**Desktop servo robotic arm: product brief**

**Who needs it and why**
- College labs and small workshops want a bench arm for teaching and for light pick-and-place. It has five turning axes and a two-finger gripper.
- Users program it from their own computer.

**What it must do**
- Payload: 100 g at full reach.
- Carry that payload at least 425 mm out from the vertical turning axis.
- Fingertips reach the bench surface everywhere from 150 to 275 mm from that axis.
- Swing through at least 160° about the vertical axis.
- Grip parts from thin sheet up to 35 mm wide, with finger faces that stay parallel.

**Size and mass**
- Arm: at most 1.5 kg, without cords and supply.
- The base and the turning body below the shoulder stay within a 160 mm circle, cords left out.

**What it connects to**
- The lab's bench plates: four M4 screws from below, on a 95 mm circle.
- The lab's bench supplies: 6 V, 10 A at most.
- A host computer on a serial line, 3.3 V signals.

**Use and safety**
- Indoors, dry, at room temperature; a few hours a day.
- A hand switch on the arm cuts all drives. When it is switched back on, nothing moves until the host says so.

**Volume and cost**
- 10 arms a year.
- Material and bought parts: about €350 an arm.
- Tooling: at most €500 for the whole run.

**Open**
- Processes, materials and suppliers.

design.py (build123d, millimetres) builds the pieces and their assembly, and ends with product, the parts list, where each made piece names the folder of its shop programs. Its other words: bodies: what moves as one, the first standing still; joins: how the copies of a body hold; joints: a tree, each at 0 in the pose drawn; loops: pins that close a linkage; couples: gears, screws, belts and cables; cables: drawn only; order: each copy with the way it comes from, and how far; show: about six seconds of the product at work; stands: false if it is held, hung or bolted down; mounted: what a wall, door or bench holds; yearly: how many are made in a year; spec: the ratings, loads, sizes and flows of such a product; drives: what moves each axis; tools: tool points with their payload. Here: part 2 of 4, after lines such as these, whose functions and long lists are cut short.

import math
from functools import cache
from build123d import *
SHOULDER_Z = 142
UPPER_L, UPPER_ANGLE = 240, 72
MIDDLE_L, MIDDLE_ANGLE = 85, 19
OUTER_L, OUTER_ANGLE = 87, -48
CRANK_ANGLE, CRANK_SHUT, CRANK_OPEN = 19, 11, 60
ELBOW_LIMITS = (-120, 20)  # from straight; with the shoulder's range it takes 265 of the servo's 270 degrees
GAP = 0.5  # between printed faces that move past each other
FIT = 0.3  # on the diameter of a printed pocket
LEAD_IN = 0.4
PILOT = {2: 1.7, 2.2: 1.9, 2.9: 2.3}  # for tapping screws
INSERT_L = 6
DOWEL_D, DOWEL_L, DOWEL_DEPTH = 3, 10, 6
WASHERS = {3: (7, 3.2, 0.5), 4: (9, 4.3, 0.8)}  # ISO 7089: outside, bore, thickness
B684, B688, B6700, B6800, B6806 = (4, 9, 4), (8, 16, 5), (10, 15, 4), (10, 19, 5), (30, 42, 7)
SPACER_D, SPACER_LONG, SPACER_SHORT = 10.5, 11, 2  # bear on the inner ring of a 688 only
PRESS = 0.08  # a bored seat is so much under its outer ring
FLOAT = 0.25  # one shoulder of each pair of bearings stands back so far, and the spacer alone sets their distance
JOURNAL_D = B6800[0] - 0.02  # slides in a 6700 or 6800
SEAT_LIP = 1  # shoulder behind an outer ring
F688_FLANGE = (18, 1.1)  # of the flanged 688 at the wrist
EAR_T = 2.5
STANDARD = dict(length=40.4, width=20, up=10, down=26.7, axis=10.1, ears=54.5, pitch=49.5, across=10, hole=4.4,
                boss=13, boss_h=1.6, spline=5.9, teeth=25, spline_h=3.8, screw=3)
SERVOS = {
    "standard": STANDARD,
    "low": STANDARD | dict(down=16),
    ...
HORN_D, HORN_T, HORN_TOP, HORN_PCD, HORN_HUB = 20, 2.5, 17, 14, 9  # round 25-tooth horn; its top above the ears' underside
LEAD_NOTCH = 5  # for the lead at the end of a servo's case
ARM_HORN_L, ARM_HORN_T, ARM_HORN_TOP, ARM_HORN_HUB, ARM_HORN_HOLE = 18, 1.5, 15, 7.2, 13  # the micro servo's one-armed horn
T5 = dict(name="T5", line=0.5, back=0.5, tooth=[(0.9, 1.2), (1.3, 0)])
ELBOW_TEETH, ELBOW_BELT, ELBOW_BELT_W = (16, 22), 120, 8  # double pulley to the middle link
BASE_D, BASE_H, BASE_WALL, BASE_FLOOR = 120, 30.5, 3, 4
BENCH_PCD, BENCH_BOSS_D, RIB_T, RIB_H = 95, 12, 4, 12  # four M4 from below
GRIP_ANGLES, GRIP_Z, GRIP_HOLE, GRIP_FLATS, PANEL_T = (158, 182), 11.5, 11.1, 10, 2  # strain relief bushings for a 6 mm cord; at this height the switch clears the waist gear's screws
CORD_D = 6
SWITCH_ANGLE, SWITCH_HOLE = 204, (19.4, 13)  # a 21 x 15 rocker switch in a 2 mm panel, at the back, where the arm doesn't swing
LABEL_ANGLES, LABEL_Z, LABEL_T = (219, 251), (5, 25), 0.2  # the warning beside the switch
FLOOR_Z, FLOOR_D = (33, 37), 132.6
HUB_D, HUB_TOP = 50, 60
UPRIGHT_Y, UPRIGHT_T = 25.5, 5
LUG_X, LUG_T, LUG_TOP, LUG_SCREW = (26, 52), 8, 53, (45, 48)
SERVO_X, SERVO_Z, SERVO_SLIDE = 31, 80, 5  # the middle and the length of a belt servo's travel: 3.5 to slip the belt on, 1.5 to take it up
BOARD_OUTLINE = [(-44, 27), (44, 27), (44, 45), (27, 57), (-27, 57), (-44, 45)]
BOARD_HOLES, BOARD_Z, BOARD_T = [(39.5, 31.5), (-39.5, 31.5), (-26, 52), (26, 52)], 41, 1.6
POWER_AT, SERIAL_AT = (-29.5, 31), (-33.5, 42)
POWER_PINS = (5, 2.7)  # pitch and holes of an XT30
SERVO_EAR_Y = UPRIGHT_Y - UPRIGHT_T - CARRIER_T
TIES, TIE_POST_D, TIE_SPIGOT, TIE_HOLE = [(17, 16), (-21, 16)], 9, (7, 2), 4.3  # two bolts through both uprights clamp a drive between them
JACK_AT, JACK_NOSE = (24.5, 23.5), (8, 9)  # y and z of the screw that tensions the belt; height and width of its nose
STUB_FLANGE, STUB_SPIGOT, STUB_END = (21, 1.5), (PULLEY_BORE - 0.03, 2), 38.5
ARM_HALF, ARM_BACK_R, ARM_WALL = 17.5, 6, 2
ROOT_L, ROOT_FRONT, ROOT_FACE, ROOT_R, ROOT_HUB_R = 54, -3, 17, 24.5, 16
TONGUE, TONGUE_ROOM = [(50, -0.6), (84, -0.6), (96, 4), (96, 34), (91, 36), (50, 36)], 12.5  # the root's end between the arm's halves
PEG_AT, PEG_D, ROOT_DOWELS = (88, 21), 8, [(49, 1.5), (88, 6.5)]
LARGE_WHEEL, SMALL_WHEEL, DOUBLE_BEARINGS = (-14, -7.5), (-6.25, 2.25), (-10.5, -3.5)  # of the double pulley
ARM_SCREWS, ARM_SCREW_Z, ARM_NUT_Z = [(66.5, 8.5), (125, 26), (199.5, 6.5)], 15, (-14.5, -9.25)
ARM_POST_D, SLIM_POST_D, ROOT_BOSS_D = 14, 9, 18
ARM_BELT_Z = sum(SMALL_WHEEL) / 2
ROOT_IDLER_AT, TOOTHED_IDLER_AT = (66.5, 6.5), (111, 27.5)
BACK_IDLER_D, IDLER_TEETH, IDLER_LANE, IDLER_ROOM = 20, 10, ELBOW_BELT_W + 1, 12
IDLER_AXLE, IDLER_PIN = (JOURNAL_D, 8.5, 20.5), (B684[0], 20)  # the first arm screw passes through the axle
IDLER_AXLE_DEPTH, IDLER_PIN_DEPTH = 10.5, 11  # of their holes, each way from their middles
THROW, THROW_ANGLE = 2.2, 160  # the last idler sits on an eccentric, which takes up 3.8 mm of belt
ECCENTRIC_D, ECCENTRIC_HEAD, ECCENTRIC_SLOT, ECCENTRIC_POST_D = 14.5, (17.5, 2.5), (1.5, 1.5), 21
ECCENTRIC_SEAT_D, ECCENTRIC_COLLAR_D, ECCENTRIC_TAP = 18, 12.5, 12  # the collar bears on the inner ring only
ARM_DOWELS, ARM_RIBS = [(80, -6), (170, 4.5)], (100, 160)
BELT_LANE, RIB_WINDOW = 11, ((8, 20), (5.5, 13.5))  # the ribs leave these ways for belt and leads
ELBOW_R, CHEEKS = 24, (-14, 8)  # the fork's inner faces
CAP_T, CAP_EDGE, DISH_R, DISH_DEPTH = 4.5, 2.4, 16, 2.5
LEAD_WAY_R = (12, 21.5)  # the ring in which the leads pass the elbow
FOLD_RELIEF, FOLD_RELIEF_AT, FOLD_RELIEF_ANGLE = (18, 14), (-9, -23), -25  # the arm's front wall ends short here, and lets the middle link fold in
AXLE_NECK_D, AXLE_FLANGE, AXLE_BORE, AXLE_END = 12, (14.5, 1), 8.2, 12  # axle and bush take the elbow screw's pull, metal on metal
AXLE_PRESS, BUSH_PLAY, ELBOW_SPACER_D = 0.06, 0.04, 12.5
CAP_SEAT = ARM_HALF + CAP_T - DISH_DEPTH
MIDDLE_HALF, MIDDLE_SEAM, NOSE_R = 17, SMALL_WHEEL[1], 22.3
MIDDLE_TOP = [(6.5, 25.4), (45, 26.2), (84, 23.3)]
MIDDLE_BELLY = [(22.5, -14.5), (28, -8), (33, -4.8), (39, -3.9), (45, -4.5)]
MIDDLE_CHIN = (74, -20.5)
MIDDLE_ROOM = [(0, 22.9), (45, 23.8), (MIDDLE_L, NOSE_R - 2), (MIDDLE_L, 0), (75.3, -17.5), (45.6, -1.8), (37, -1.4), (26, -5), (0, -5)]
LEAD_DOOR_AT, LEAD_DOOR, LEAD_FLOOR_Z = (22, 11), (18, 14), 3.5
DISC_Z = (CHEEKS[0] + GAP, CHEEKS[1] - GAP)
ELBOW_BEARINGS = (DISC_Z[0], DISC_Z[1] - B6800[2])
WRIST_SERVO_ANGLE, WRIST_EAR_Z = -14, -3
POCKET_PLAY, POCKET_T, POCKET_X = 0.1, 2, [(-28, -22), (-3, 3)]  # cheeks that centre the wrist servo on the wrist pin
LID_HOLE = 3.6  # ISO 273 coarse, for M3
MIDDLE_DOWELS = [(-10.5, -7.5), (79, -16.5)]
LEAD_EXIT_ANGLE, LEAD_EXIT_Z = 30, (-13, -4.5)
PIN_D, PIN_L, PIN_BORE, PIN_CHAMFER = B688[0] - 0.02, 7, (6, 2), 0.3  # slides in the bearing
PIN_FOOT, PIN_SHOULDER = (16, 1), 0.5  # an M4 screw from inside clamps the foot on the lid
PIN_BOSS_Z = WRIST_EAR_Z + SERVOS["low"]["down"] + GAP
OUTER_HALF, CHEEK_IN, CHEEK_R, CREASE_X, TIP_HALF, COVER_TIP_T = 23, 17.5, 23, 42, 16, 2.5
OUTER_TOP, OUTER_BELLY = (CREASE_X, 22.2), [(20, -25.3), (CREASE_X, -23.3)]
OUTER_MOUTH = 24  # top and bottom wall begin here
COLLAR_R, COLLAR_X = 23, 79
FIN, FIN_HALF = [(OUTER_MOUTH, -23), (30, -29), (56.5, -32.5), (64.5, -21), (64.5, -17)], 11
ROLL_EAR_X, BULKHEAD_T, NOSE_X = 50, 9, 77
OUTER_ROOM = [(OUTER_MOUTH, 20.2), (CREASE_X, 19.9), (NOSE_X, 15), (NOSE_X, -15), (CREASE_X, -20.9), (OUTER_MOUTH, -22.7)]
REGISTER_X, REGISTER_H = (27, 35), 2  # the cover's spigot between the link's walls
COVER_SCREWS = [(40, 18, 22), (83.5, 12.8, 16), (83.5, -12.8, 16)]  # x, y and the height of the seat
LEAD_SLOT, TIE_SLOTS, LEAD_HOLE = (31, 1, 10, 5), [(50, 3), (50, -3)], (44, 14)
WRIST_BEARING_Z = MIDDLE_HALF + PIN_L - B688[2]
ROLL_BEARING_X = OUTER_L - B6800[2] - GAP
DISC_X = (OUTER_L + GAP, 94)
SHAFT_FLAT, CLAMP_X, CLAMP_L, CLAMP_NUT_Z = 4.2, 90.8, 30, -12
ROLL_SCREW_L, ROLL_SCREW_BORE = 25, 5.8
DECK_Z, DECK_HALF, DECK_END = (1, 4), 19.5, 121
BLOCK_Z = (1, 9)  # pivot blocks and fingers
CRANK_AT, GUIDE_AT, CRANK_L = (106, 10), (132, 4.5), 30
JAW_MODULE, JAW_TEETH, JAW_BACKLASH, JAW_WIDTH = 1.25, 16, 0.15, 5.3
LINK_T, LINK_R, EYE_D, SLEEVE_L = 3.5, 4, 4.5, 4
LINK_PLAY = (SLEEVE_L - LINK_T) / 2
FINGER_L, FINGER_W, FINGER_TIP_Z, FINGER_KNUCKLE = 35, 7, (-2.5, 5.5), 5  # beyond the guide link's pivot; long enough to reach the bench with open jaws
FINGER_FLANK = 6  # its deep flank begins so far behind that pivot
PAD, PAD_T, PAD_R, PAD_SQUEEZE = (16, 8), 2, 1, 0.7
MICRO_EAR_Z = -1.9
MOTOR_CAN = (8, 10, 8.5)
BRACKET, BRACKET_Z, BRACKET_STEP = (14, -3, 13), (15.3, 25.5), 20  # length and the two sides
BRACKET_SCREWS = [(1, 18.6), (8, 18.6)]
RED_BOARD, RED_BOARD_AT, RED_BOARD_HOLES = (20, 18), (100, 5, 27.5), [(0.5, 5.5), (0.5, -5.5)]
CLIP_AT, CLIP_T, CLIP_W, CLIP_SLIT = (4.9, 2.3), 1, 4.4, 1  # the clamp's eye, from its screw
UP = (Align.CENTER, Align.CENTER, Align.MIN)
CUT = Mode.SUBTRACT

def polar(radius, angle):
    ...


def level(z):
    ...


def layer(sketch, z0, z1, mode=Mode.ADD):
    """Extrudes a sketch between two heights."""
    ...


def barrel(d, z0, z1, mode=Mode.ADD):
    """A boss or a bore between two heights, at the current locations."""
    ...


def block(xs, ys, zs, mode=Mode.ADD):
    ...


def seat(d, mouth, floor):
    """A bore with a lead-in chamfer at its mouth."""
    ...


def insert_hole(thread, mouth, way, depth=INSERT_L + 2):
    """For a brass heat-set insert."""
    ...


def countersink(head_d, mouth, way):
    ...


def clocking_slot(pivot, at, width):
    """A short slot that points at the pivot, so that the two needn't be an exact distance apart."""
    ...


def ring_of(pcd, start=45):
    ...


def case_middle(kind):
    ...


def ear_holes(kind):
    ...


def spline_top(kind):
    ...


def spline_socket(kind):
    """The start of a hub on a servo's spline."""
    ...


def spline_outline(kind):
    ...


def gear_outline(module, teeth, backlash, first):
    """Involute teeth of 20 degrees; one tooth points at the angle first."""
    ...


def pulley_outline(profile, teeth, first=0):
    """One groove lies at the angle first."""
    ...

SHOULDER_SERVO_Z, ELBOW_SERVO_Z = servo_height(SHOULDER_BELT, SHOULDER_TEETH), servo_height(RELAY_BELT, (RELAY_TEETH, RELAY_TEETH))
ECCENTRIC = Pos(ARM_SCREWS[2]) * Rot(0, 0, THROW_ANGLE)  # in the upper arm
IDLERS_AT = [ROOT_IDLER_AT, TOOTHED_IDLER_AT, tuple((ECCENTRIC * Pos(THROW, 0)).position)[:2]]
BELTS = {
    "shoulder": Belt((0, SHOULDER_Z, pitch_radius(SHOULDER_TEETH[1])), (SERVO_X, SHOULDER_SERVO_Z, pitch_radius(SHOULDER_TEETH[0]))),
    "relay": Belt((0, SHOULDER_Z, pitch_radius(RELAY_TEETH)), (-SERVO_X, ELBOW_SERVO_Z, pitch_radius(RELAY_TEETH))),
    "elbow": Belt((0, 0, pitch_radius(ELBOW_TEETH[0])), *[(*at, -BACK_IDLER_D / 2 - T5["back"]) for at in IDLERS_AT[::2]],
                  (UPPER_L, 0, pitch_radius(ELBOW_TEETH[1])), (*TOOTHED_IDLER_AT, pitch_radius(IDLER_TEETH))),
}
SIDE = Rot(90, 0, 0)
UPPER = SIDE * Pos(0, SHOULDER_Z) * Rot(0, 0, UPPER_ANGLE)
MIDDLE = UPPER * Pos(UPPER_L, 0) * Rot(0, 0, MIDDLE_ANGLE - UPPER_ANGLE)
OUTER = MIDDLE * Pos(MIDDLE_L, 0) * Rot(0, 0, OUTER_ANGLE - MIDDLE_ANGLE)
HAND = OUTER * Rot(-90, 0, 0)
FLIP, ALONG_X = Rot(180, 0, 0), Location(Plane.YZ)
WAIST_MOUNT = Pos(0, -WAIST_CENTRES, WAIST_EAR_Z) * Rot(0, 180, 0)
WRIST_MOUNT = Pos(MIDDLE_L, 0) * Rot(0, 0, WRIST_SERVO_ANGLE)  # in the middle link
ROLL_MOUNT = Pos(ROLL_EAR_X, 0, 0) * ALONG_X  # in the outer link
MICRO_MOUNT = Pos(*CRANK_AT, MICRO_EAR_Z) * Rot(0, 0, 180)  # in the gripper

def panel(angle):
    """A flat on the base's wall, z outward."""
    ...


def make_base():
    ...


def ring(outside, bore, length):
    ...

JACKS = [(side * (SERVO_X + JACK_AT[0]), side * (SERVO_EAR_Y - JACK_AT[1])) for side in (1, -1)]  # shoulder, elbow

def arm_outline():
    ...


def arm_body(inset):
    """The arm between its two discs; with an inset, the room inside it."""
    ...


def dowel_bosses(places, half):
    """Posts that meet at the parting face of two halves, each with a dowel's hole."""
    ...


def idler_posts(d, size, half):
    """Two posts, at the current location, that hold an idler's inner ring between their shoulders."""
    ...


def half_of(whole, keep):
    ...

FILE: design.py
@cache
def upper_arm():
    """Both halves as one."""
    with BuildPart() as arm:
        add(arm_body(0))
        add(arm_body(ARM_WALL), mode=CUT)
        split(bisect_by=Plane.YZ.offset(ROOT_L))
        with Locations(PEG_AT):
            for side in (-1, 1):
                barrel(PEG_D, side * TONGUE_ROOM, side * (ARM_HALF - 1))

        with Locations((UPPER_L, 0)):  # the elbow's fork
            barrel(2 * (ELBOW_R + 0.6), *CHEEKS, CUT)
            block((-11, 0), (0, 2 * ELBOW_R), CHEEKS, CUT)
            barrel(2 * ELBOW_R, CHEEKS[1], ARM_HALF)
            barrel(2 * ELBOW_R, -ARM_HALF, CHEEKS[0])
        with BuildSketch(level(CHEEKS[1])):  # the leads' way round the hub
            with Locations((UPPER_L, 0)):
                Circle(LEAD_WAY_R[1])
                with Locations((-LEAD_WAY_R[1], 4)):
                    Rectangle(16, 24)
                Circle(8, mode=CUT)
        extrude(amount=ARM_HALF - ARM_WALL - CHEEKS[1], mode=CUT)
        with Locations((UPPER_L, 0)):
            for face, cheek in zip((-ARM_HALF, ARM_HALF), CHEEKS):
                seat(AXLE_NECK_D, face, cheek)

        for side in (-1, 1):  # posts for the first two screws
            with Locations(ARM_SCREWS[0]):
                barrel(ARM_POST_D, side * TONGUE_ROOM, side * (ARM_HALF - 1))
            with Locations(ARM_SCREWS[1]):
                barrel(ARM_POST_D - 1, ARM_BELT_Z + side * IDLER_ROOM / 2, side * (ARM_HALF - 1))
                barrel(SLIM_POST_D, 0, side * (ARM_HALF - 1))
        with Locations(TOOTHED_IDLER_AT):
            idler_posts(SLIM_POST_D, B684, ARM_HALF - 1)
            for side in (-1, 1):
                barrel(IDLER_PIN[0], ARM_BELT_Z, ARM_BELT_Z + side * IDLER_PIN_DEPTH, CUT)
        with Locations(ECCENTRIC):
            barrel(ARM_POST_D, ARM_BELT_Z + IDLER_ROOM / 2, ARM_HALF - 1)
            barrel(SLIM_POST_D - GAP, ARM_BELT_Z + B6700[2] / 2, ARM_HALF - 1)
            barrel(ECCENTRIC_POST_D, 1 - ARM_HALF, ARM_BELT_Z - IDLER_ROOM / 2)
            barrel(ECCENTRIC_D + FIT, -ARM_HALF, ARM_BELT_Z, CUT)
            seat(ECCENTRIC_SEAT_D, -ARM_HALF, ECCENTRIC_HEAD[1] - ARM_HALF)
        with Locations(*ARM_SCREWS):
            Hole(4.1 / 2)
            barrel(8.6, ARM_SCREW_Z, ARM_HALF, CUT)
        for at, z in zip(ARM_SCREWS, ARM_NUT_Z):
            with BuildSketch(level(z)):
                with Locations(at):
                    RegularPolygon((7 + FIT) / 2, 6, major_radius=False)
            extrude(amount=-ARM_HALF - z, mode=CUT)
        dowel_bosses(ARM_DOWELS, ARM_HALF - 1)
        with BuildPart(mode=Mode.PRIVATE) as ribs:  # they stiffen the walls and keep the leads off the belt
            for x in ARM_RIBS:
                xs = (x - ARM_WALL / 2, x + ARM_WALL / 2)
                for side in (-1, 1):
                    block(xs, (-ROOT_R, 2 * ROOT_R), (ARM_BELT_Z + side * BELT_LANE / 2, side * ARM_HALF))
                block(xs, *RIB_WINDOW, CUT)
            block((UPPER_L - ELBOW_R - 6, UPPER_L - 8), (-ELBOW_R, 2 * ELBOW_R), (-ARM_HALF, CHEEKS[0]))  # the far cheek's root
            add(arm_body(1), mode=Mode.INTERSECT)
        add(ribs.part)
        with BuildSketch(Plane((UPPER_L, 0, 0))):
            with Locations(Rot(0, 0, FOLD_RELIEF_ANGLE) * Pos(FOLD_RELIEF_AT)):
                Rectangle(*FOLD_RELIEF)
            Circle(ELBOW_R, mode=CUT)
        extrude(amount=ARM_HALF - ARM_WALL, both=True, mode=CUT)
    return arm.part


def make_upper_arm_near_half():
    return half_of(upper_arm(), Keep.TOP)


def make_upper_arm_far_half():
    return half_of(upper_arm(), Keep.BOTTOM)


ECCENTRIC_STEPS = (ECCENTRIC_HEAD[1] - ARM_HALF, ARM_BELT_Z - IDLER_ROOM / 2, ARM_BELT_Z - B6700[2] / 2, ARM_BELT_Z + B6700[2] / 2)


def make_belt_eccentric():
    """Turned by its slot from the arm's far side, it tensions the elbow belt; the arm's top screw then locks it."""
    neck, shank, collar, end = ECCENTRIC_STEPS
    with BuildPart() as eccentric:
        with Locations((THROW, 0)):
            barrel(JOURNAL_D, collar, end)
        chamfer(eccentric.edges().group_by(Axis.Z)[-1], PIN_CHAMFER)
        with BuildSketch(level(shank)):
            Circle(ECCENTRIC_D / 2)
            with Locations((THROW, 0)):
                Circle(ECCENTRIC_COLLAR_D / 2, mode=Mode.INTERSECT)
        extrude(amount=collar - shank)
        barrel(ECCENTRIC_D, neck, shank)
        barrel(ECCENTRIC_HEAD[0], -ARM_HALF, neck)
        barrel(4, -ARM_HALF, ECCENTRIC_TAP - ARM_HALF, CUT)  # tapped M4
        barrel(4.2, ECCENTRIC_TAP - ARM_HALF, end, CUT)
        block((-ECCENTRIC_HEAD[0], ECCENTRIC_HEAD[0]), (-ECCENTRIC_SLOT[0] / 2, ECCENTRIC_SLOT[0] / 2), (-ARM_HALF, ECCENTRIC_SLOT[1] - ARM_HALF), CUT)
    return eccentric.part


def make_elbow_cap():
    with BuildPart() as cap:
        Cylinder(ELBOW_R, CAP_T, align=UP)
        chamfer(cap.edges().group_by(Axis.Z)[-1], CAP_EDGE)
        seat(2 * DISH_R, CAP_T, CAP_T - DISH_DEPTH)
        barrel(AXLE_FLANGE[0] + FIT, CAP_T - DISH_DEPTH - AXLE_FLANGE[1], CAP_T, CUT)
        Hole((AXLE_NECK_D + FIT) / 2)
    return cap.part


def make_elbow_axle():
    """Pressed into the arm's far cheek; the middle link's bearings slide onto it."""
    with BuildPart() as axle:
        barrel(AXLE_FLANGE[0], -CAP_SEAT, AXLE_FLANGE[1] - CAP_SEAT)
        barrel(AXLE_NECK_D + AXLE_PRESS, -CAP_SEAT, ELBOW_BEARINGS[0])
        barrel(JOURNAL_D, -CAP_SEAT, AXLE_END)
        chamfer(axle.edges().group_by(Axis.Z)[-1], PIN_CHAMFER)
        Hole(AXLE_BORE / 2)
    return axle.part


def make_elbow_bush():
    """Slides through the near cheek onto the axle's end, and bears on the inner ring."""
    with BuildPart() as bush:
        barrel(AXLE_FLANGE[0], CAP_SEAT - AXLE_FLANGE[1], CAP_SEAT)
        barrel(AXLE_NECK_D - BUSH_PLAY, DISC_Z[1], CAP_SEAT)
        barrel(B6800[0], DISC_Z[1], AXLE_END + GAP, CUT)
        Hole(AXLE_BORE / 2)
    return bush.part


# ---- Middle link ----
def middle_outline():
    with BuildSketch() as outline:
        with BuildLine():
            ThreePointArc(*MIDDLE_TOP)
            Polyline(MIDDLE_TOP[-1], (MIDDLE_L + 3, NOSE_R - 1), (MIDDLE_L, 0), (MIDDLE_CHIN[0] + 3, MIDDLE_CHIN[1] + 0.5), MIDDLE_CHIN, MIDDLE_BELLY[-1])
            Spline(*MIDDLE_BELLY)
            Polyline(MIDDLE_BELLY[0], (0, -8), (0, 16), MIDDLE_TOP[0])
        make_face()
        with Locations((MIDDLE_L, 0)):
            Circle(NOSE_R)
    return outline.sketch


def middle_room():
    with BuildSketch() as room:
        Polygon(*MIDDLE_ROOM, align=None)
        with Locations((MIDDLE_L, 0)):
            Circle(NOSE_R - 2)
        Circle(ELBOW_R + 4, mode=CUT)
    return room.sketch


@cache
def middle_link():
    """The link and its lid as one."""
    with BuildPart() as link:
        layer(middle_outline(), -MIDDLE_HALF, MIDDLE_HALF)
        layer(middle_room(), 2 - MIDDLE_HALF, MIDDLE_HALF - 2.5, CUT)
        for face, disc in zip((-MIDDLE_HALF, MIDDLE_HALF), DISC_Z):
            barrel(2 * (ELBOW_R + 0.6), face, disc, CUT)
        folded = Rot(0, 0, -ELBOW_LIMITS[0]) * Pos(-UPPER_L, 0) * offset(arm_outline(), GAP, mode=Mode.PRIVATE)
        for side in (-1, 1):  # the lip passes between the arm's sides at full fold
            layer(folded, *sorted((side * (ARM_HALF - ARM_WALL - GAP), side * MIDDLE_HALF)), CUT)
        barrel(2 * ELBOW_R, *DISC_Z)
        barrel(2 * ELBOW_R + 0.4, *SMALL_WHEEL, CUT)
        layer(pulley_outline(T5, ELBOW_TEETH[1], BELTS["elbow"].tooth_angle(3) + UPPER_ANGLE - MIDDLE_ANGLE), *SMALL_WHEEL)
        seat(B6800[1] - PRESS, DISC_Z[0], ELBOW_BEARINGS[0] + B6800[2])
        seat(B6800[1] - PRESS, DISC_Z[1], ELBOW_BEARINGS[1] - FLOAT)
        Hole(B6800[1] / 2 - 1.5 * SEAT_LIP)
        with Locations(MIDDLE_DOWELS[1]):
            barrel(7.5, 1 - MIDDLE_HALF, MIDDLE_HALF - 1)
        with Locations(*MIDDLE_DOWELS):
            for side in (-1, 1):
                seat(DOWEL_D, MIDDLE_SEAM, MIDDLE_SEAM + side * DOWEL_DEPTH)
        with BuildSketch(level(LEAD_FLOOR_Z)):  # the leads' way from the fork
            Circle(LEAD_WAY_R[1])
            Circle(LEAD_WAY_R[0], mode=CUT)
            split(bisect_by=Plane.XZ, keep=Keep.BOTTOM)
            with Locations(LEAD_DOOR_AT):
                Rectangle(*LEAD_DOOR)
        extrude(amount=DISC_Z[1] - LEAD_FLOOR_Z, mode=CUT)

        with BuildPart(mode=Mode.PRIVATE) as pillars:  # they clamp the wrist servo's ears
            with Locations(WRIST_MOUNT):
                for end in (-1, 1):
                    for play, zs in ((POCKET_PLAY, (-MIDDLE_HALF, WRIST_EAR_Z - EAR_T)), (FIT, (MIDDLE_SEAM, MIDDLE_HALF))):
                        near = case_middle("low") + end * (STANDARD["length"] / 2 + play)
                        block((near, near + end * (10.5 + 2 * end)), (-9, 9), zs)
                    near = end * (STANDARD["width"] / 2 + POCKET_PLAY)
                    for xs in POCKET_X:
                        block(xs, (near, near + end * POCKET_T), (-MIDDLE_HALF, WRIST_EAR_Z))
            layer(offset(middle_outline(), -1, mode=Mode.PRIVATE), 1 - MIDDLE_HALF, MIDDLE_HALF - 1, Mode.INTERSECT)
        add(pillars.part)
        with Locations(WRIST_MOUNT):
            with Locations(*ear_holes("low")):
                barrel(LID_HOLE, MIDDLE_SEAM, MIDDLE_HALF, CUT)
                countersink(6.9, MIDDLE_HALF, -1)
                insert_hole(3, WRIST_EAR_Z - EAR_T, -1, 9)
            barrel(HORN_D + 1, -MIDDLE_HALF, 2 - MIDDLE_HALF, CUT)
            barrel(PIN_FOOT[0] + 3, PIN_BOSS_Z, MIDDLE_HALF)  # under the wrist pin
            barrel(4.2, PIN_BOSS_Z, MIDDLE_HALF, CUT)
            countersink(9.16, PIN_BOSS_Z, 1)
        with Locations(Pos(MIDDLE_L, 0) * Rot(0, 0, LEAD_EXIT_ANGLE)):
            block((NOSE_R - 5, NOSE_R + 1), (-3.5, 6), LEAD_EXIT_Z, CUT)
    return link.part


def make_middle_link():
    with BuildPart() as link:
        add(middle_link())
        split(bisect_by=level(MIDDLE_SEAM), keep=Keep.BOTTOM)
    return link.part


def make_middle_link_lid():
    with BuildPart() as lid:
        add(middle_link())
        split(bisect_by=level(MIDDLE_SEAM), keep=Keep.TOP)
        layer(clocking_slot(*MIDDLE_DOWELS, DOWEL_D + 0.1), MIDDLE_SEAM, MIDDLE_SEAM + DOWEL_DEPTH, CUT)
        with Locations(WRIST_MOUNT):
            for end in (-1, 1):  # feet that press the servo's ears
                near = case_middle("low") + end * (STANDARD["length"] / 2 + FIT)
                block((near, near + end * 7.2), (-8.5, 8.5), (WRIST_EAR_Z, MIDDLE_SEAM))
            with Locations(*ear_holes("low")):
                barrel(LID_HOLE, WRIST_EAR_Z, MIDDLE_SEAM, CUT)
            zs = (WRIST_EAR_Z, PIN_BOSS_Z)  # the way of the servo's lead
            block((STANDARD["axis"], STANDARD["axis"] + 4), (-LEAD_NOTCH / 2 + 0.2, LEAD_NOTCH / 2 - 0.2), zs, CUT)
            block((STANDARD["axis"], STANDARD["axis"] + 1.8), (0, STANDARD["width"] / 2), zs, CUT)
    return lid.part


def make_wrist_pin():
    """The origin is the underside of its foot."""
    with BuildPart() as pin:
        barrel(PIN_D, 0, PIN_L)
        chamfer(pin.edges().group_by(Axis.Z)[-1], PIN_CHAMFER)
        barrel(PIN_FOOT[0], 0, PIN_FOOT[1])
        barrel(SPACER_D, PIN_FOOT[1], PIN_FOOT[1] + PIN_SHOULDER)
        barrel(PIN_BORE[0], PIN_L - PIN_BORE[1], PIN_L, CUT)
        barrel(4, 0, PIN_L, CUT)  # tapped M4
    return pin.part


# ---- Outer link ----
def outer_outline():
    with BuildSketch() as outline:
        with BuildLine():
            Polyline((0, CHEEK_R), OUTER_TOP, (OUTER_L, TIP_HALF), (OUTER_L, -TIP_HALF), OUTER_BELLY[1])
            ThreePointArc(OUTER_BELLY[1], OUTER_BELLY[0], polar(CHEEK_R, -100))
            ThreePointArc(polar(CHEEK_R, -100), (-CHEEK_R, 0), (0, CHEEK_R))
        make_face()
    return outline.sketch


def tapered(far, near, tip_far, tip_near, start=-2 * CHEEK_R):
    """The link seen from above: parallel as far as the crease, then narrowing to the tip."""
    with BuildPart() as plan:
        with BuildSketch(Plane.XZ):
            Polygon((start, far), (CREASE_X, far), (OUTER_L, tip_far), (OUTER_L, tip_near), (CREASE_X, near), (start, near), align=None)
        extrude(amount=2 * CHEEK_R, both=True)
    return plan.part


def make_outer_link():
    mini, inside_tip = SERVOS["mini"], TIP_HALF - COVER_TIP_T
    with BuildPart() as room:
        with BuildSketch():
            Polygon(*OUTER_ROOM, align=None)
            with Locations((ROLL_EAR_X + EAR_T + BULKHEAD_T / 2, 0)):
                Rectangle(BULKHEAD_T, 2 * CHEEK_R, mode=CUT)
            with Locations(COVER_SCREWS[0][:2]):
                Circle(3.5, mode=CUT)
            Rectangle(2 * OUTER_MOUTH, 3 * CHEEK_R)
        extrude(amount=OUTER_HALF, both=True)
        add(tapered(-CHEEK_IN, OUTER_HALF, -inside_tip, OUTER_HALF), mode=Mode.INTERSECT)
    with BuildPart() as link:
        layer(outer_outline(), -OUTER_HALF, OUTER_HALF)
        add(tapered(-OUTER_HALF, OUTER_HALF, -TIP_HALF, TIP_HALF), mode=Mode.INTERSECT)
        with BuildSketch():  # the collar
            with BuildLine():
                Polyline((COLLAR_X - 3, TIP_HALF), (COLLAR_X - 3, 0), (OUTER_L, 0), (OUTER_L, COLLAR_R), (OUTER_L - 2, COLLAR_R))
                RadiusArc((OUTER_L - 2, COLLAR_R), (COLLAR_X - 3, TIP_HALF), 20)
            make_face()
        revolve(axis=Axis.X)
        with BuildSketch():  # the fin round the roll servo's lower ear
            Polygon(*FIN, align=None)
        extrude(amount=FIN_HALF, both=True)
        add(tapered(-2 * OUTER_HALF, CHEEK_IN, -2 * OUTER_HALF, inside_tip), mode=Mode.INTERSECT)
        add(room.part, mode=CUT)
        with Locations(ROLL_MOUNT):  # the roll servo goes in from the wrist's side
            half = mini["width"] / 2 + FIT
            block((-2 * CHEEK_R, 0), (-half, half), (-ROLL_EAR_X + OUTER_MOUTH, EAR_T), CUT)
            block((mini["axis"] - mini["length"] - FIT, mini["axis"] + FIT), (-half, half), (EAR_T, EAR_T + BULKHEAD_T), CUT)
            with Locations(*ear_holes("mini")):
                barrel(PILOT[2.9], EAR_T, EAR_T + BULKHEAD_T, CUT)
        with Locations(ALONG_X):
            seat(B6800[1] - PRESS, OUTER_L, ROLL_BEARING_X)
            barrel(B6800[1] - 3 * SEAT_LIP, NOSE_X - 1, OUTER_L, CUT)
        seat(HORN_D + FIT, -CHEEK_IN, WRIST_EAR_Z - HORN_TOP)
        barrel(6.5, -OUTER_HALF, 0, CUT)
        with Locations(*ring_of(HORN_PCD)):
            barrel(3.2, -OUTER_HALF, 0, CUT)
        for x, y, z in COVER_SCREWS:
            with Locations((x, y)):
                barrel(PILOT[2.9], z - 14, z, CUT)
        with BuildSketch(Plane.XZ.offset(-TIP_HALF)):  # slots for the leads and for a cable tie
            with Locations(LEAD_SLOT[:2]):
                RectangleRounded(*LEAD_SLOT[2:], 1.5)
            with Locations(*TIE_SLOTS):
                Rectangle(3, 1.6)
        extrude(amount=-CHEEK_R, mode=CUT)
        with BuildSketch(level(-TIP_HALF)):  # the gripper's lead leaves on the far side
            with Locations(LEAD_HOLE):
                SlotOverall(14, 6)
        extrude(amount=-OUTER_HALF, mode=CUT)
    return link.part


def make_outer_link_cover():
    with BuildSketch() as register:
        Polygon(*OUTER_ROOM, align=None)
        offset(amount=-0.2)
        with Locations((sum(REGISTER_X) / 2, 0)):
            Rectangle(REGISTER_X[1] - REGISTER_X[0], 3 * CHEEK_R, mode=Mode.INTERSECT)
    with BuildPart() as cover:
        layer(outer_outline(), 0, OUTER_HALF)
        add(tapered(CHEEK_IN, OUTER_HALF, TIP_HALF - COVER_TIP_T, TIP_HALF), mode=Mode.INTERSECT)
        layer(register.sketch, CHEEK_IN - REGISTER_H, CHEEK_IN)
        chamfer(cover.edges(Select.LAST).group_by(Axis.Z)[0], LEAD_IN)
        barrel(F688_FLANGE[0] + 0.6, CHEEK_IN, WRIST_BEARING_Z + F688_FLANGE[1], CUT)  # the bearing goes in from inside
        seat(B688[1] - PRESS, WRIST_BEARING_Z + F688_FLANGE[1], OUTER_HALF)
        for x, y, z in COVER_SCREWS:
            with Locations((x, y)):
                barrel(3.1, 0, z, CUT)
                barrel(5.9, z, OUTER_HALF, CUT)
    return cover.part


# ---- Gripper ----
ROLL_SHAFT_Z = (spline_socket("mini"), DISC_X[1] - ROLL_EAR_X)  # above the roll servo's ears
ROLL_SCREW_Z = spline_top("mini") + ROLL_SCREW_L - 4


def make_roll_shaft():
    """Its socket fits a servo's 25-tooth spline."""
    start, end = ROLL_SHAFT_Z
    with BuildPart() as shaft:
        barrel(JOURNAL_D, start, end)
        chamfer(shaft.edges().filter_by(GeomType.CIRCLE), LEAD_IN)
        block((-B6800[0], -SHAFT_FLAT), (-B6800[0], B6800[0]), (DISC_X[0] - ROLL_EAR_X, end), CUT)
        layer(spline_outline("mini"), 0, spline_top("mini"), CUT)
        barrel(3.2, 0, end, CUT)
        barrel(ROLL_SCREW_BORE, ROLL_SCREW_Z, end, CUT)
    return shaft.part


def make_gripper_frame():
    with BuildPart() as frame:
        with Locations(ALONG_X):
            barrel(2 * COLLAR_R, *DISC_X)
        chamfer(frame.edges().filter_by(GeomType.CIRCLE), LEAD_IN)
        with BuildSketch(level(DECK_Z[0])):
            Polygon((DISC_X[1], -DECK_HALF), (DECK_END, -DECK_HALF), (GUIDE_AT[0], -GUIDE_AT[1] - LINK_R), (GUIDE_AT[0], GUIDE_AT[1] + LINK_R),
                    (DECK_END + 6, DECK_HALF - 4), (DECK_END + 2, DECK_HALF), (DISC_X[1], DECK_HALF), align=None)
        extrude(amount=DECK_Z[1] - DECK_Z[0])
        with BuildSketch(level(BLOCK_Z[0])):  # blocks under the pivots, and the spine between them
            with Locations((GUIDE_AT[0], 0)):
                SlotCenterToCenter(2 * GUIDE_AT[1], 2 * LINK_R, rotation=90)
            with Locations((CRANK_AT[0], -CRANK_AT[1])):
                Circle(5.5)
            with Locations(((DISC_X[1] + GUIDE_AT[0]) / 2, -GUIDE_AT[1])):
                Rectangle(GUIDE_AT[0] - DISC_X[1], 7)
        extrude(amount=BLOCK_Z[1] - BLOCK_Z[0] - 1)
        with Locations((CRANK_AT[0], -CRANK_AT[1]), GUIDE_AT, (GUIDE_AT[0], -GUIDE_AT[1])):
            barrel(7, *BLOCK_Z)
            barrel(3.1, *BLOCK_Z, CUT)
        with Locations(MICRO_MOUNT):  # the micro servo hangs under the deck
            micro = SERVOS["micro"]
            with Locations(*ear_holes("micro")):
                barrel(4.6, EAR_T, 9)
                barrel(PILOT[2], EAR_T, 9, CUT)
            block((micro["axis"] - micro["length"] - 0.2, micro["axis"] + 0.2), (-micro["width"] / 2 - 0.2, micro["width"] / 2 + 0.2), (0, 12), CUT)
        with BuildSketch(Plane.YZ.offset(DISC_X[0])):  # D-shaped socket for the roll shaft
            Circle((B6800[0] + 0.1) / 2)
            with Locations((0, -SHAFT_FLAT - 1.05)):
                Rectangle(B6800[0], 2, mode=CUT)
        extrude(amount=DISC_X[1] - DISC_X[0], mode=CUT)
        chamfer(frame.edges(Select.LAST).group_by(Axis.X)[0].filter_by(lambda edge: edge.center().Z ** 2 + edge.center().Y ** 2 < B6800[0] ** 2), LEAD_IN)
        with Locations((CLAMP_X, 0)):
            barrel(3.2, -COLLAR_R, 0, CUT)
        block(DISC_X, (-2.85, 2.85), (CLAMP_NUT_Z, CLAMP_NUT_Z + 4.3), CUT)  # takes the clamp screw's lock nut
        with Locations(*[ALONG_X * Pos(at) for at in BRACKET_SCREWS]):
            barrel(PILOT[2.2], *DISC_X, CUT)
    return frame.part


def eye():
    """For a pivot sleeve, with a lead-in from both sides."""
    seat(EYE_D, 0, LINK_T)
    seat(EYE_D, LINK_T, 0)


def crank(first_tooth):
    """A crank along x, with its gear; z = 0 is its underside."""
    with BuildPart() as part:
        layer(gear_outline(JAW_MODULE, JAW_TEETH, JAW_BACKLASH, first_tooth), 0, JAW_WIDTH)
        with BuildSketch():
            Polygon((0, -5.5), (CRANK_L, -LINK_R), (CRANK_L, LINK_R), (0, 5.5), align=None)
            with Locations((CRANK_L, 0)):
                Circle(LINK_R)
        extrude(amount=LINK_T)
        with Locations((CRANK_L, 0)):
            eye()
    return part.part


def smooth_side(side):
    """Fills the teeth on the side of a crank's gear that never meshes."""
    with BuildSketch() as outline:
        Circle(JAW_MODULE * (JAW_TEETH / 2 + 1) + 0.1)
        Polygon((0, 0), *[polar(3 * JAW_TEETH, -side * angle) for angle in (45, 115, 190)], align=None, mode=CUT)
    return outline.sketch


def arm_horn_outline(play):
    with BuildSketch() as outline:
        Circle(ARM_HORN_HUB / 2 + play)
        Polygon((0, -3 - play), (ARM_HORN_L - 2, -2 - play), (ARM_HORN_L - 2, 2 + play), (0, 3 + play), align=None)
        with Locations((ARM_HORN_L - 2, 0)):
            Circle(2 + play)
    return outline.sketch


HORN_FLOOR = MICRO_EAR_Z + ARM_HORN_TOP - ARM_HORN_T - BLOCK_Z[1] - LINK_PLAY  # under the horn's arm, in the drive crank


def make_drive_crank():
    with BuildPart() as part:
        add(crank(-90 - CRANK_ANGLE))
        layer(smooth_side(1), 0, JAW_WIDTH)
        layer(arm_horn_outline(0.15), HORN_FLOOR, JAW_WIDTH, CUT)
        Hole(ARM_HORN_HUB / 2 + 0.15, 2 * LINK_T)
        with Locations((ARM_HORN_HOLE, 0)):
            Hole(2.2 / 2, 2 * LINK_T)
    return part.part


def make_idle_crank():
    with BuildPart() as part:
        add(crank(90 + CRANK_ANGLE + 180 / JAW_TEETH))
        layer(smooth_side(-1), 0, JAW_WIDTH)
        barrel(6.6, LINK_T, JAW_WIDTH, CUT)  # for the pivot screw's head
        eye()
    return part.part


def make_guide_link():
    with BuildPart() as link:
        with BuildSketch():
            with Locations((CRANK_L / 2, 0)):
                SlotCenterToCenter(CRANK_L, 2 * LINK_R)
        extrude(amount=LINK_T)
        with Locations((0, 0), (CRANK_L, 0)):
            eye()
    return link.part


FINGER_HEEL = (CRANK_AT[0] - GUIDE_AT[0], CRANK_AT[1] - GUIDE_AT[1])  # the crank's pivot, seen from the guide link's
FINGER_FACE = PAD_T - PAD_SQUEEZE - GUIDE_AT[1] - polar(CRANK_L, CRANK_SHUT)[1]  # shut, the pads press on each other by more than the linkage's play

def make_far_finger():
    """The origin is the guide link's pivot."""
    with BuildPart() as finger:
        with BuildSketch(level(BLOCK_Z[0])):
            shank = SlotCenterPoint((FINGER_HEEL[0] / 2, FINGER_HEEL[1] / 2), (0, 0), 2 * LINK_R)
            Polygon((-8, 0), (-2, FINGER_FACE), (FINGER_KNUCKLE + 2, FINGER_FACE), (FINGER_KNUCKLE + 2, FINGER_FACE + FINGER_W), (3, 2.5), align=None)
        extrude(amount=BLOCK_Z[1] - BLOCK_Z[0])
        with BuildSketch(level(FINGER_TIP_Z[0])):
            Polygon((FINGER_KNUCKLE, FINGER_FACE), (FINGER_L, FINGER_FACE), (FINGER_L, FINGER_FACE + FINGER_W - 1),
                    (FINGER_KNUCKLE, FINGER_FACE + FINGER_W), align=None)
        extrude(amount=FINGER_TIP_Z[1] - FINGER_TIP_Z[0])
        with BuildSketch(level(BLOCK_Z[0])):  # the flank reaches down beside the lower guide link
            add(shank)
            with Locations((FINGER_HEEL[0] / 2, 0)):
                Rectangle(-FINGER_HEEL[0] - 2 * LINK_R, 6 * LINK_R, mode=Mode.INTERSECT)
            Rectangle(3 * CRANK_L, 2 * (LINK_R + GAP), rotation=CRANK_SHUT, mode=CUT)
            Rectangle(2 * FINGER_FLANK, 6 * LINK_R, mode=CUT)
        extrude(amount=-SLEEVE_L)
        with Locations((0, 0), FINGER_HEEL):
            Hole(3.1 / 2, 2 * BLOCK_Z[1])
    return finger.part


def make_near_finger():
    with BuildPart() as finger:
        add(make_far_finger())
        mirror(about=Plane.XZ, mode=Mode.REPLACE)
    return finger.part


def make_finger_pad():
    with BuildPart() as pad:
        with BuildSketch():
            RectangleRounded(*PAD, PAD_R)
        extrude(amount=PAD_T)
    return pad.part


def make_board_bracket():
    length, near, far = BRACKET
    xs = (DISC_X[1], DISC_X[1] + length)
    with BuildPart() as bracket:
        block(xs, (near, far), BRACKET_Z)
        block((xs[0], xs[1] + 1.5), (near - 1.5, far + 1.5), (BRACKET_Z[0], BRACKET_STEP))
        with Locations(*[ALONG_X * Pos(at) for at in BRACKET_SCREWS]):
            barrel(2.4, xs[0], xs[0] + 4, CUT)
            barrel(4.6, xs[0] + 4, xs[1] + 2, CUT)
        with Locations(*[(RED_BOARD_AT[0] + x, RED_BOARD_AT[1] + y) for x, y in RED_BOARD_HOLES]):
            barrel(4.6, BRACKET_Z[1], RED_BOARD_AT[2])
            barrel(PILOT[2.2], RED_BOARD_AT[2] - 5.4, RED_BOARD_AT[2], CUT)
    return bracket.part


def make_cable_clamp():
    """Under a screw's head; the lead's three cores go in through the slit and sit tight in its eye."""
    with BuildPart() as clamp:
        block((-CLIP_W / 2, CLIP_W / 2), (-CLIP_W / 2, CLIP_AT[0]), (0, CLIP_T))
        block((-CLIP_W / 2, CLIP_W / 2), (CLIP_AT[0] - CLIP_AT[1], CLIP_AT[0]), (0, CLIP_AT[1]))
        with Locations(Pos(0, *CLIP_AT) * ALONG_X):
            Cylinder(CLIP_AT[1], CLIP_W)
            Hole(CLIP_AT[1] - CLIP_T)
            block((0, CLIP_AT[1]), (-CLIP_SLIT / 2, CLIP_SLIT / 2), (-CLIP_W, CLIP_W), CUT)
        barrel(2.4, 0, CLIP_T, CUT)
    return clamp.part


# ---- Circuit boards, bare ----
def make_driver_board():
    with BuildPart() as board:
        with BuildSketch():
            Polygon(*BOARD_OUTLINE, align=None)
            with Locations(*BOARD_HOLES):
                Circle(3.2 / 2, mode=CUT)
            with Locations(POWER_AT), GridLocations(POWER_PINS[0], 0, 2, 1):
                Circle(POWER_PINS[1] / 2, mode=CUT)
        extrude(amount=BOARD_T)
    return board.part


def make_gripper_board():
    with BuildPart() as board:
        with BuildSketch():
            Rectangle(*RED_BOARD)
            with Locations(*RED_BOARD_HOLES):
                Circle(2.4 / 2, mode=CUT)
        extrude(amount=BOARD_T)
    return board.part


# ---- Bought parts ----
@cache
def make_servo_case(kind):
    s, middle = SERVOS[kind], case_middle(kind)
    with BuildPart() as case:
        with BuildSketch(level(-s["down"])):
            with Locations((middle, 0)):
                RectangleRounded(s["length"], s["width"], 1)
        extrude(amount=s["down"] + s["up"])
        with BuildSketch():
            with Locations((middle, 0)):
                RectangleRounded(s["ears"], s["width"], 1.5)
            with Locations(*ear_holes(kind)):
                Circle(s["hole"] / 2, mode=CUT)
        extrude(amount=EAR_T)
        with BuildSketch(level(s["up"])):
            Circle(s["boss"] / 2)
            with Locations((-s["boss"] / 2 - 1, 0)):
                Circle(s["width"] / 4)
        extrude(amount=s["boss_h"])
        barrel(s["spline"] + 0.4, s["up"] + s["boss_h"] - 2, s["up"] + s["boss_h"], CUT)
        with BuildSketch(level(s["up"] - 5), level(6 - s["down"])):  # seams of the three-part case
            with Locations((middle, 0)):
                Rectangle(s["length"] + 1, s["width"] + 1)
                RectangleRounded(s["length"] - 0.6, s["width"] - 0.6, 1, mode=CUT)
        extrude(amount=-0.3, mode=CUT)
    return case.part


@cache
def make_servo_output(kind):
    s = SERVOS[kind]
    with BuildPart() as output:
        barrel(s["spline"], s["up"] + s["boss_h"] - 2, s["up"] + s["boss_h"] + 0.4)
        layer(spline_outline(kind), s["up"] + s["boss_h"] + 0.4, spline_top(kind))
        barrel(s["screw"], spline_top(kind) - s["spline_h"] - 1.5, spline_top(kind), CUT)
    return output.part


@cache
def make_round_horn():
    with BuildPart() as horn:
        barrel(HORN_HUB, spline_socket("standard"), HORN_TOP)
        barrel(HORN_D, HORN_TOP - HORN_T, HORN_TOP)
        layer(spline_outline("standard"), 0, spline_top("standard"), CUT)
        barrel(3.2, 0, HORN_TOP, CUT)
        with Locations(*ring_of(HORN_PCD)):
            barrel(3, 0, HORN_TOP, CUT)
    return horn.part


def make_arm_horn():
    with BuildPart() as horn:
        barrel(ARM_HORN_HUB, spline_socket("micro"), ARM_HORN_TOP)
        layer(arm_horn_outline(0), ARM_HORN_TOP - ARM_HORN_T, ARM_HORN_TOP)
        layer(spline_outline("micro"), 0, spline_top("micro"), CUT)
        with Locations((0, 0), (ARM_HORN_HOLE, 0)):
            barrel(2.3, 0, ARM_HORN_TOP, CUT)
    return horn.part


def make_motor_can():
    """This micro servo's motor stands out of the bottom of its case."""
    bottom = -SERVOS["micro"]["down"]
    with BuildPart() as can:
        with BuildSketch(level(bottom)):
            Circle(MOTOR_CAN[1] / 2)
            Rectangle(*MOTOR_CAN[:2], mode=Mode.INTERSECT)
        extrude(amount=-MOTOR_CAN[2])
        with Locations((2, 0, bottom - MOTOR_CAN[2])):
            block((-0.2, 0.2), (-0.8, 0.8), (-4, 0))
    return can.part


def make_belt(name, profile, width):
    belt, back = BELTS[name], profile["back"]
    step = belt.length / belt.teeth
    tooth = [(-along, depth) for along, depth in profile["tooth"][::-1]] + profile["tooth"] + [(step / 2, 0)]
    with BuildPart() as part:
        with BuildSketch():
            with BuildLine():
                for start, wrap, run in zip(belt.starts, belt.wraps, belt.runs):
                    ThreePointArc(*[belt.point(start + wrap * k / 2, back) for k in range(3)])
                    Line(belt.point(start + wrap, back), belt.point(start + wrap + run, back))
            make_face()
            Polygon(*[belt.point(k * step + along, -profile["line"] - depth) for k in range(belt.teeth) for along, depth in tooth], align=None, mode=CUT)
        extrude(amount=width / 2, both=True)
    return part.part


def race(size):
    """The diameter between a bearing's rings."""
    return size[0] + 0.33 * (size[1] - size[0])


@cache
def make_inner_ring(size):
    return ring(race(size), size[0], size[2])


@cache
def make_outer_ring(size):
    with BuildPart() as outer:
        add(ring(size[1], race(size) + 0.3, size[2]))
        chamfer(outer.edges().filter_by(GeomType.CIRCLE).group_by(SortBy.RADIUS)[-1], 0.3)
        for face in (0, size[2] - 0.3):  # the shields lie back from the rings
            with BuildSketch(level(face)):
                Circle((size[1] - 0.28 * (size[1] - size[0])) / 2)
            extrude(amount=0.3, mode=CUT)
    return outer.part


def make_grooved_inner_ring():
    with BuildPart() as inner:
        add(make_inner_ring(B688))
        barrel(B688[1], 1.7, 3.3, CUT)
        barrel(race(B688) - 0.8, 1.7, 3.3)
        Hole(B688[0] / 2, 2 * B688[2])
    return inner.part


def make_flanged_outer_ring():
    with BuildPart() as outer:
        add(make_outer_ring(B688))
        add(ring(F688_FLANGE[0], B688[1] - 1, F688_FLANGE[1]))
        add(Pos(0, 0, 1.75) * ring(B688[1] - 1, race(B688) - 0.7, 1.5))  # the row of balls, which runs in the inner ring's groove
    return outer.part


HEADS = {  # diameter, height, edge radius, and the key across flats (none: cross recess)
    "ISO4762": {3: (5.5, 3, 0.3, 2.5), 4: (7, 4, 0.4, 3), 8: (13, 8, 0.8, 6)},
    "ISO7380": {3: (5.7, 1.65, 1.3, 2), 4: (7.6, 2.2, 1.8, 2.5)},
    "ISO7045": {2: (4, 1.6, 0.9, None), 3: (5.6, 2.4, 1.3, None), 4: (8, 3.1, 1.7, None)},
    "TAPPING": {2: (3.8, 1.6, 0.8, None), 2.2: (4.2, 1.8, 0.9, None), 2.9: (5.5, 2.4, 1.2, None)},
}


@cache
def make_screw(standard, d, length):
    head_d, head_h, edge, key = HEADS[standard][d]
    with BuildPart() as screw:
        Cylinder(head_d / 2, head_h, align=UP)
        fillet(screw.edges().group_by(Axis.Z)[-1], edge)
        with BuildSketch(level(head_h)):
            if key:
                RegularPolygon(key / 2, 6, major_radius=False)
            else:
                for angle in (0, 90):
                    Rectangle(0.55 * head_d, 0.13 * head_d, rotation=angle)
        extrude(amount=-0.6 * head_h, mode=CUT)
        barrel(d, -length, 0)
        chamfer(screw.edges().group_by(Axis.Z)[0], (0.35 if standard == "TAPPING" else 0.1) * d)
    return screw.part


def make_countersunk_screw(d, length):
    """ISO 10642; the origin is the top of the head."""
    with BuildPart() as screw:
        with BuildSketch(Plane.XZ):
            Polygon((0, 0), (0, -length), (0.4 * d, -length), (d / 2, 0.1 * d - length), (d / 2, -0.62 * d), (1.12 * d, 0), align=None)
        revolve(axis=Axis.Z)
        with BuildSketch():
            RegularPolygon((d + 1) / 4, 6, major_radius=False)
        extrude(amount=-0.43 * d, mode=CUT)
    return screw.part


NUTS = {2: (4, 1.6, 3), 3: (5.5, 2.4, 4), 4: (7, 3.2, 5), 8: (13, 6.8, 9.2)}  # across flats, height, height with a nylon insert


@cache
def make_nut(d, locking=True):
    flats, height, with_insert = NUTS[d]
    with BuildPart() as nut:
        with BuildSketch():
            RegularPolygon(flats / 2, 6, major_radius=False)
        extrude(amount=height)
        if locking:
            barrel(0.94 * flats, height, with_insert)
            fillet(nut.edges().group_by(Axis.Z)[-1], 0.08 * flats)
        Hole(d / 2, 2 * with_insert)
    return nut.part


@cache
def make_insert(d):
    with BuildPart() as insert:
        barrel(d + 1, -INSERT_L, 0)
        Hole(d / 2, 2 * INSERT_L)
    return insert.part


def make_large_washer():
    return ring(12, 4.3, 1)


@cache
def make_washer(d):
    return ring(*WASHERS[d])


def make_dowel(d=DOWEL_D, length=DOWEL_L):
    with BuildPart() as dowel:
        Cylinder(d / 2, length, align=UP)
        chamfer(dowel.edges().filter_by(GeomType.CIRCLE), 0.3)
    return dowel.part


# The rocker switch, to its data sheet
ROCKER_SWITCH_L = 21  # rim length, in front of the panel
ROCKER_SWITCH_W = 15  # rim width
ROCKER_SWITCH_RIM = 2  # rim thickness
ROCKER_SWITCH_CUT_L = 19.2  # cut-out length
ROCKER_SWITCH_CUT_W = 13  # cut-out width
ROCKER_SWITCH_PANEL_MIN = 0.8  # thinnest panel
ROCKER_SWITCH_PANEL_MAX = 2.5  # thickest panel
ROCKER_SWITCH_DEPTH = 12.5  # body depth behind the panel's front, without the tabs
ROCKER_SWITCH_TILT = 10  # tilt of the rocker to either side
ROCKER_SWITCH_TAB_W = 4.8  # width of the push-on tabs
ROCKER_SWITCH_TAB_L = 7.5  # length of the tabs
ROCKER_SWITCH_TABS = [[0, 0], [7, 0]]  # tabs' places, x and y


def make_rocker_switch_housing():
    with BuildPart() as housing:
        with Locations((0, 0, ROCKER_SWITCH_RIM / 2)):
            Box(ROCKER_SWITCH_L, ROCKER_SWITCH_W, ROCKER_SWITCH_RIM)
        fillet(housing.edges().filter_by(Axis.Z), 1)
        chamfer(housing.faces().sort_by(Axis.Z)[-1].edges(), 0.5)
        with Locations((0, 0, -ROCKER_SWITCH_DEPTH / 2)):
            Box(ROCKER_SWITCH_CUT_L - 0.3, ROCKER_SWITCH_CUT_W - 0.3, ROCKER_SWITCH_DEPTH)
        with BuildSketch(Plane.XZ):  # snap wedges at both ends; their slopes take every panel thickness
            end = ROCKER_SWITCH_CUT_L / 2 - 0.2
            Polygon((end, -ROCKER_SWITCH_PANEL_MIN), (end + 0.75, -ROCKER_SWITCH_PANEL_MAX - 0.4), (end, -ROCKER_SWITCH_DEPTH * 0.65), align=None)
            mirror(about=Plane.YZ)
        extrude(amount=ROCKER_SWITCH_CUT_W * 0.22, both=True)
        with Locations((0, 0, -2.5 - ROCKER_SWITCH_L / 10)):  # well for the rocker
            Box(ROCKER_SWITCH_CUT_L - 2.3, ROCKER_SWITCH_CUT_W - 1.7, ROCKER_SWITCH_L, align=(Align.CENTER, Align.CENTER, Align.MIN), mode=Mode.SUBTRACT)
        with Locations(Location((0, 0, ROCKER_SWITCH_RIM / 2), (90, 0, 0))):
            Cylinder(0.65, ROCKER_SWITCH_CUT_W - 0.8, mode=Mode.SUBTRACT)  # the rocker's pivots snap in here
        with Locations(*[(x, y, -ROCKER_SWITCH_DEPTH - ROCKER_SWITCH_TAB_L / 2) for x, y in ROCKER_SWITCH_TABS]):
            Box(0.8, ROCKER_SWITCH_TAB_W, ROCKER_SWITCH_TAB_L)
        with Locations(*[Location((x, y, -ROCKER_SWITCH_DEPTH - ROCKER_SWITCH_TAB_L * 0.6), (0, 90, 0)) for x, y in ROCKER_SWITCH_TABS]):
            Cylinder(ROCKER_SWITCH_TAB_W / 7, 2, mode=Mode.SUBTRACT)
    return housing.part


def make_rocker_switch_rocker():
    r, slope = ROCKER_SWITCH_CUT_L / 2 - 1.3, math.tan(math.radians(ROCKER_SWITCH_TILT))
    top = ROCKER_SWITCH_RIM / 2 + 0.3  # height of the V's bottom above the pivot
    with BuildPart() as level:
        with BuildSketch(Plane.XZ):
            Circle(r)
            Polygon((0, top), (r, top + r * slope), (r, -2), (-r, -2), (-r, top + r * slope), align=None, mode=Mode.INTERSECT)
        extrude(amount=ROCKER_SWITCH_CUT_W / 2 - 1, both=True)
        with Locations(Location((0, 0, 0), (90, 0, 0))):
            Cylinder(0.6, ROCKER_SWITCH_CUT_W - 0.9)
        with BuildSketch(Plane(Location((0.55 * r, 0, top + 0.55 * r * slope), (0, -ROCKER_SWITCH_TILT, 0)))):
            Rectangle(r * 0.4, 0.6)  # I: on
        extrude(amount=-0.2, mode=Mode.SUBTRACT)
        with BuildSketch(Plane(Location((-0.55 * r, 0, top + 0.55 * r * slope), (0, ROCKER_SWITCH_TILT, 0)))):
            Circle(r * 0.2)  # O: off
            Circle(r * 0.2 - 0.5, mode=Mode.SUBTRACT)
        extrude(amount=-0.2, mode=Mode.SUBTRACT)
    with BuildPart() as rocker:
        with Locations(Location((0, 0, ROCKER_SWITCH_RIM / 2), (0, -ROCKER_SWITCH_TILT, 0))):
            add(level.part)
    return rocker.part


def make_cord_grip():
    with BuildPart() as grip:
        with BuildSketch():
            Circle(14.1 / 2)
            Rectangle(14.1, 12.4, mode=Mode.INTERSECT)
        extrude(amount=6)
        with BuildSketch():
            Circle(GRIP_HOLE / 2 - 0.05)
            Rectangle(GRIP_HOLE, GRIP_FLATS - 0.1, mode=Mode.INTERSECT)
        extrude(amount=-9)
        with BuildSketch(level(-PANEL_T)):  # barb
            Circle(GRIP_HOLE / 2 + 0.5)
            Rectangle(2 * GRIP_HOLE, 5, mode=Mode.INTERSECT)
        extrude(amount=-1.5)
        Hole(CORD_D / 2)
    return grip.part


def make_warning_label():
    """It says: the arm sinks when switched off; keep hands out from under it, and lower it first if there is time."""
    with BuildPart() as label:
        with BuildSketch(level(LABEL_Z[0])):
            Circle(BASE_D / 2 + LABEL_T)
            Circle(BASE_D / 2, mode=CUT)
            Polygon((0, 0), *[polar(BASE_D, angle) for angle in LABEL_ANGLES], align=None, mode=Mode.INTERSECT)
        extrude(amount=LABEL_Z[1] - LABEL_Z[0])
    return label.part


# Keyed connectors, socket and plug together: length, width, height
SERVO_SOCKET, POWER_SOCKET, SERIAL_SOCKET = (7.9, 5.8, 15), (10.2, 5.2, 18), (12.4, 5.75, 10)
INLINE_PLUG, INLINE_AT = (20, 3, 7.8), (72, 34.5, -8)  # in the gripper's lead, beside the outer link
WRIST_PLUG = MIDDLE * Pos(58, 20, 9) * Rot(0, 0, -7)  # the wrist and roll servos unplug inside their links
ROLL_PLUG = OUTER * Pos(34, 10, 12.5) * Rot(0, 0, -90) * Rot(90, 0, 0)


@cache
def make_connector(size):
    length, width, height = size
    with BuildPart() as connector:
        Box(length, width, 0.6 * height, align=UP)
        Box(length - 1.2, width - 1.2, height, align=UP)
        block((-1, 1), (0, width / 2), (0, height))  # key
    return connector.part


def make_inline_connector():
    length, height, width = INLINE_PLUG
    with BuildPart() as connector:
        block((0, length), (-height / 2, height / 2), (-width / 2, width / 2))
        block((length / 2, length - 3), (0, height / 2 + 0.6), (-1.2, 1.2))  # latch
    return connector.part


# ---- Where the pieces lie ----
FAR_UPRIGHT = Pos(0, UPRIGHT_Y, 0) * SIDE
NEAR_UPRIGHT = Rot(0, 0, 180) * FAR_UPRIGHT
SHOULDER_SERVO = FAR_UPRIGHT * Pos(SERVO_X, SHOULDER_SERVO_Z, UPRIGHT_Y - SERVO_EAR_Y) * Rot(0, 0, -90)
ELBOW_SERVO = NEAR_UPRIGHT * Pos(SERVO_X, ELBOW_SERVO_Z, UPRIGHT_Y - SERVO_EAR_Y) * Rot(0, 0, -90)
SHOULDER_HORN = SHOULDER_SERVO * Rot(0, 0, BELTS["shoulder"].tooth_angle(1) + 90)
ELBOW_HORN = ELBOW_SERVO * Rot(0, 0, 270 - BELTS["relay"].tooth_angle(1))
WRIST_SERVO = MIDDLE * WRIST_MOUNT * Pos(0, 0, WRIST_EAR_Z) * FLIP
WRIST_HORN = OUTER * Pos(0, 0, WRIST_EAR_Z) * FLIP
ROLL_SERVO, MICRO_SERVO = OUTER * ROLL_MOUNT, HAND * MICRO_MOUNT
MICRO_HORN = HAND * Pos(*CRANK_AT, MICRO_EAR_Z) * Rot(0, 0, CRANK_ANGLE)
TURRET_SERVOS = [SHOULDER_SERVO, ELBOW_SERVO]
PULLEY_BEARINGS = [servo * Pos(0, 0, STUB_END - B688[2]) for servo in TURRET_SERVOS]
TIE_HEADS = [FAR_UPRIGHT * Pos(side * (SERVO_X + y), z - x) * FLIP for side, z in ((1, SHOULDER_SERVO_Z), (-1, ELBOW_SERVO_Z)) for x, y in TIES]
TIE_NUTS = [head * Pos(0, 0, -2 * UPRIGHT_Y) * FLIP for head in TIE_HEADS]
JACK_SEATS = [Pos(*at, z - TIES[0][0] + JACK_NOSE[0] / 2) for at, z in zip(JACKS, (SHOULDER_SERVO_Z, ELBOW_SERVO_Z))]
HORNS = [WAIST_MOUNT, SHOULDER_HORN, ELBOW_HORN, WRIST_HORN]
WAIST_BEARINGS = [Pos(0, 0, FLOOR_Z[0]), Pos(0, 0, HUB_TOP - B6806[2])]
BEARINGS_688 = [UPPER * Pos(0, 0, z) for z in (ARM_HALF - B688[2], -ARM_HALF, *DOUBLE_BEARINGS)]  # shoulder, double pulley
BEARINGS_6800 = [MIDDLE * Pos(0, 0, z) for z in ELBOW_BEARINGS]  # far, near
IDLERS = [UPPER * Pos(x, y, ARM_BELT_Z) for x, y in IDLERS_AT]
IDLER_BEARINGS = [place * Pos(0, 0, -size[2] / 2) for place, size in zip(IDLERS, (B6700, B684, B6700))]
WRIST_BEARING, ROCKER = OUTER * Pos(0, 0, WRIST_BEARING_Z), panel(SWITCH_ANGLE) * Pos(0, 0, ROCKER_SWITCH_RIM / 2)
ROLL_BEARING = OUTER * Pos(ROLL_BEARING_X, 0, 0) * ALONG_X
SHAFT_ENDS = [upright * Pos(0, SHOULDER_Z) * FLIP for upright in (FAR_UPRIGHT, NEAR_UPRIGHT)]
LUGS = [upright * Pos(side * LUG_SCREW[0], LUG_SCREW[1]) * FLIP for upright in (FAR_UPRIGHT, NEAR_UPRIGHT) for side in (-1, 1)]
TURRET_EARS = [servo * Pos(at) for servo in TURRET_SERVOS for at in ear_holes("standard")]
WAIST_EARS, WRIST_EARS = [[servo * Pos(at) * FLIP for at in ear_holes("low")] for servo in (WAIST_MOUNT, WRIST_SERVO)]
SIDES = (1, -1)  # far, near
CRANKS = [HAND * Pos(CRANK_AT[0], side * CRANK_AT[1]) * Rot(0, 0, side * CRANK_ANGLE) for side in SIDES]
GUIDES = [HAND * Pos(GUIDE_AT[0], side * GUIDE_AT[1]) * Rot(0, 0, side * CRANK_ANGLE) for side in SIDES]
FINGERS = [guide * Pos(CRANK_L, 0) * Rot(0, 0, -side * CRANK_ANGLE) for guide, side in zip(GUIDES, SIDES)]
HEELS = [crank_place * Pos(CRANK_L, 0) for crank_place in CRANKS]
PIVOTS = [*GUIDES, *FINGERS, *HEELS]
LOWER_Z, UPPER_Z = BLOCK_Z[0] - SLEEVE_L, BLOCK_Z[1]
ON_LINK, UNDER_LINK, UNDER_BLOCK = Pos(0, 0, UPPER_Z + SLEEVE_L), Pos(0, 0, LOWER_Z) * FLIP, Pos(0, 0, BLOCK_Z[0]) * FLIP
NUT_ENDS = (UNDER_LINK, ON_LINK, UNDER_LINK, ON_LINK, UNDER_BLOCK, ON_LINK, UNDER_BLOCK)
BOARD_TOP = BOARD_Z + BOARD_T
RED_BOARD_TOP = HAND * Pos(RED_BOARD_AT) * Pos(0, 0, BOARD_T)
SUPPLY_PLUG = Pos(-220, -97, POWER_SOCKET[1] / 2) * Rot(0, 0, -45) * Rot(-90, 0, 0) * Rot(0, 0, 180)  # on the bench, at the cords' ends
SERIAL_PLUG = Pos(-222, -10, SERIAL_SOCKET[1] / 2) * Rot(0, 0, -70) * Rot(-90, 0, 0) * Rot(0, 0, 180)

if __name__ == "__main__":
    assembly = Compound(children=[
        Location() * make_base(),  # Base-1
        *[Pos(at) * FLIP * make_insert(4) for at in ring_of(BENCH_PCD)],  # Bench insert
        panel(SWITCH_ANGLE) * make_rocker_switch_housing(),  # Motor switch housing-1
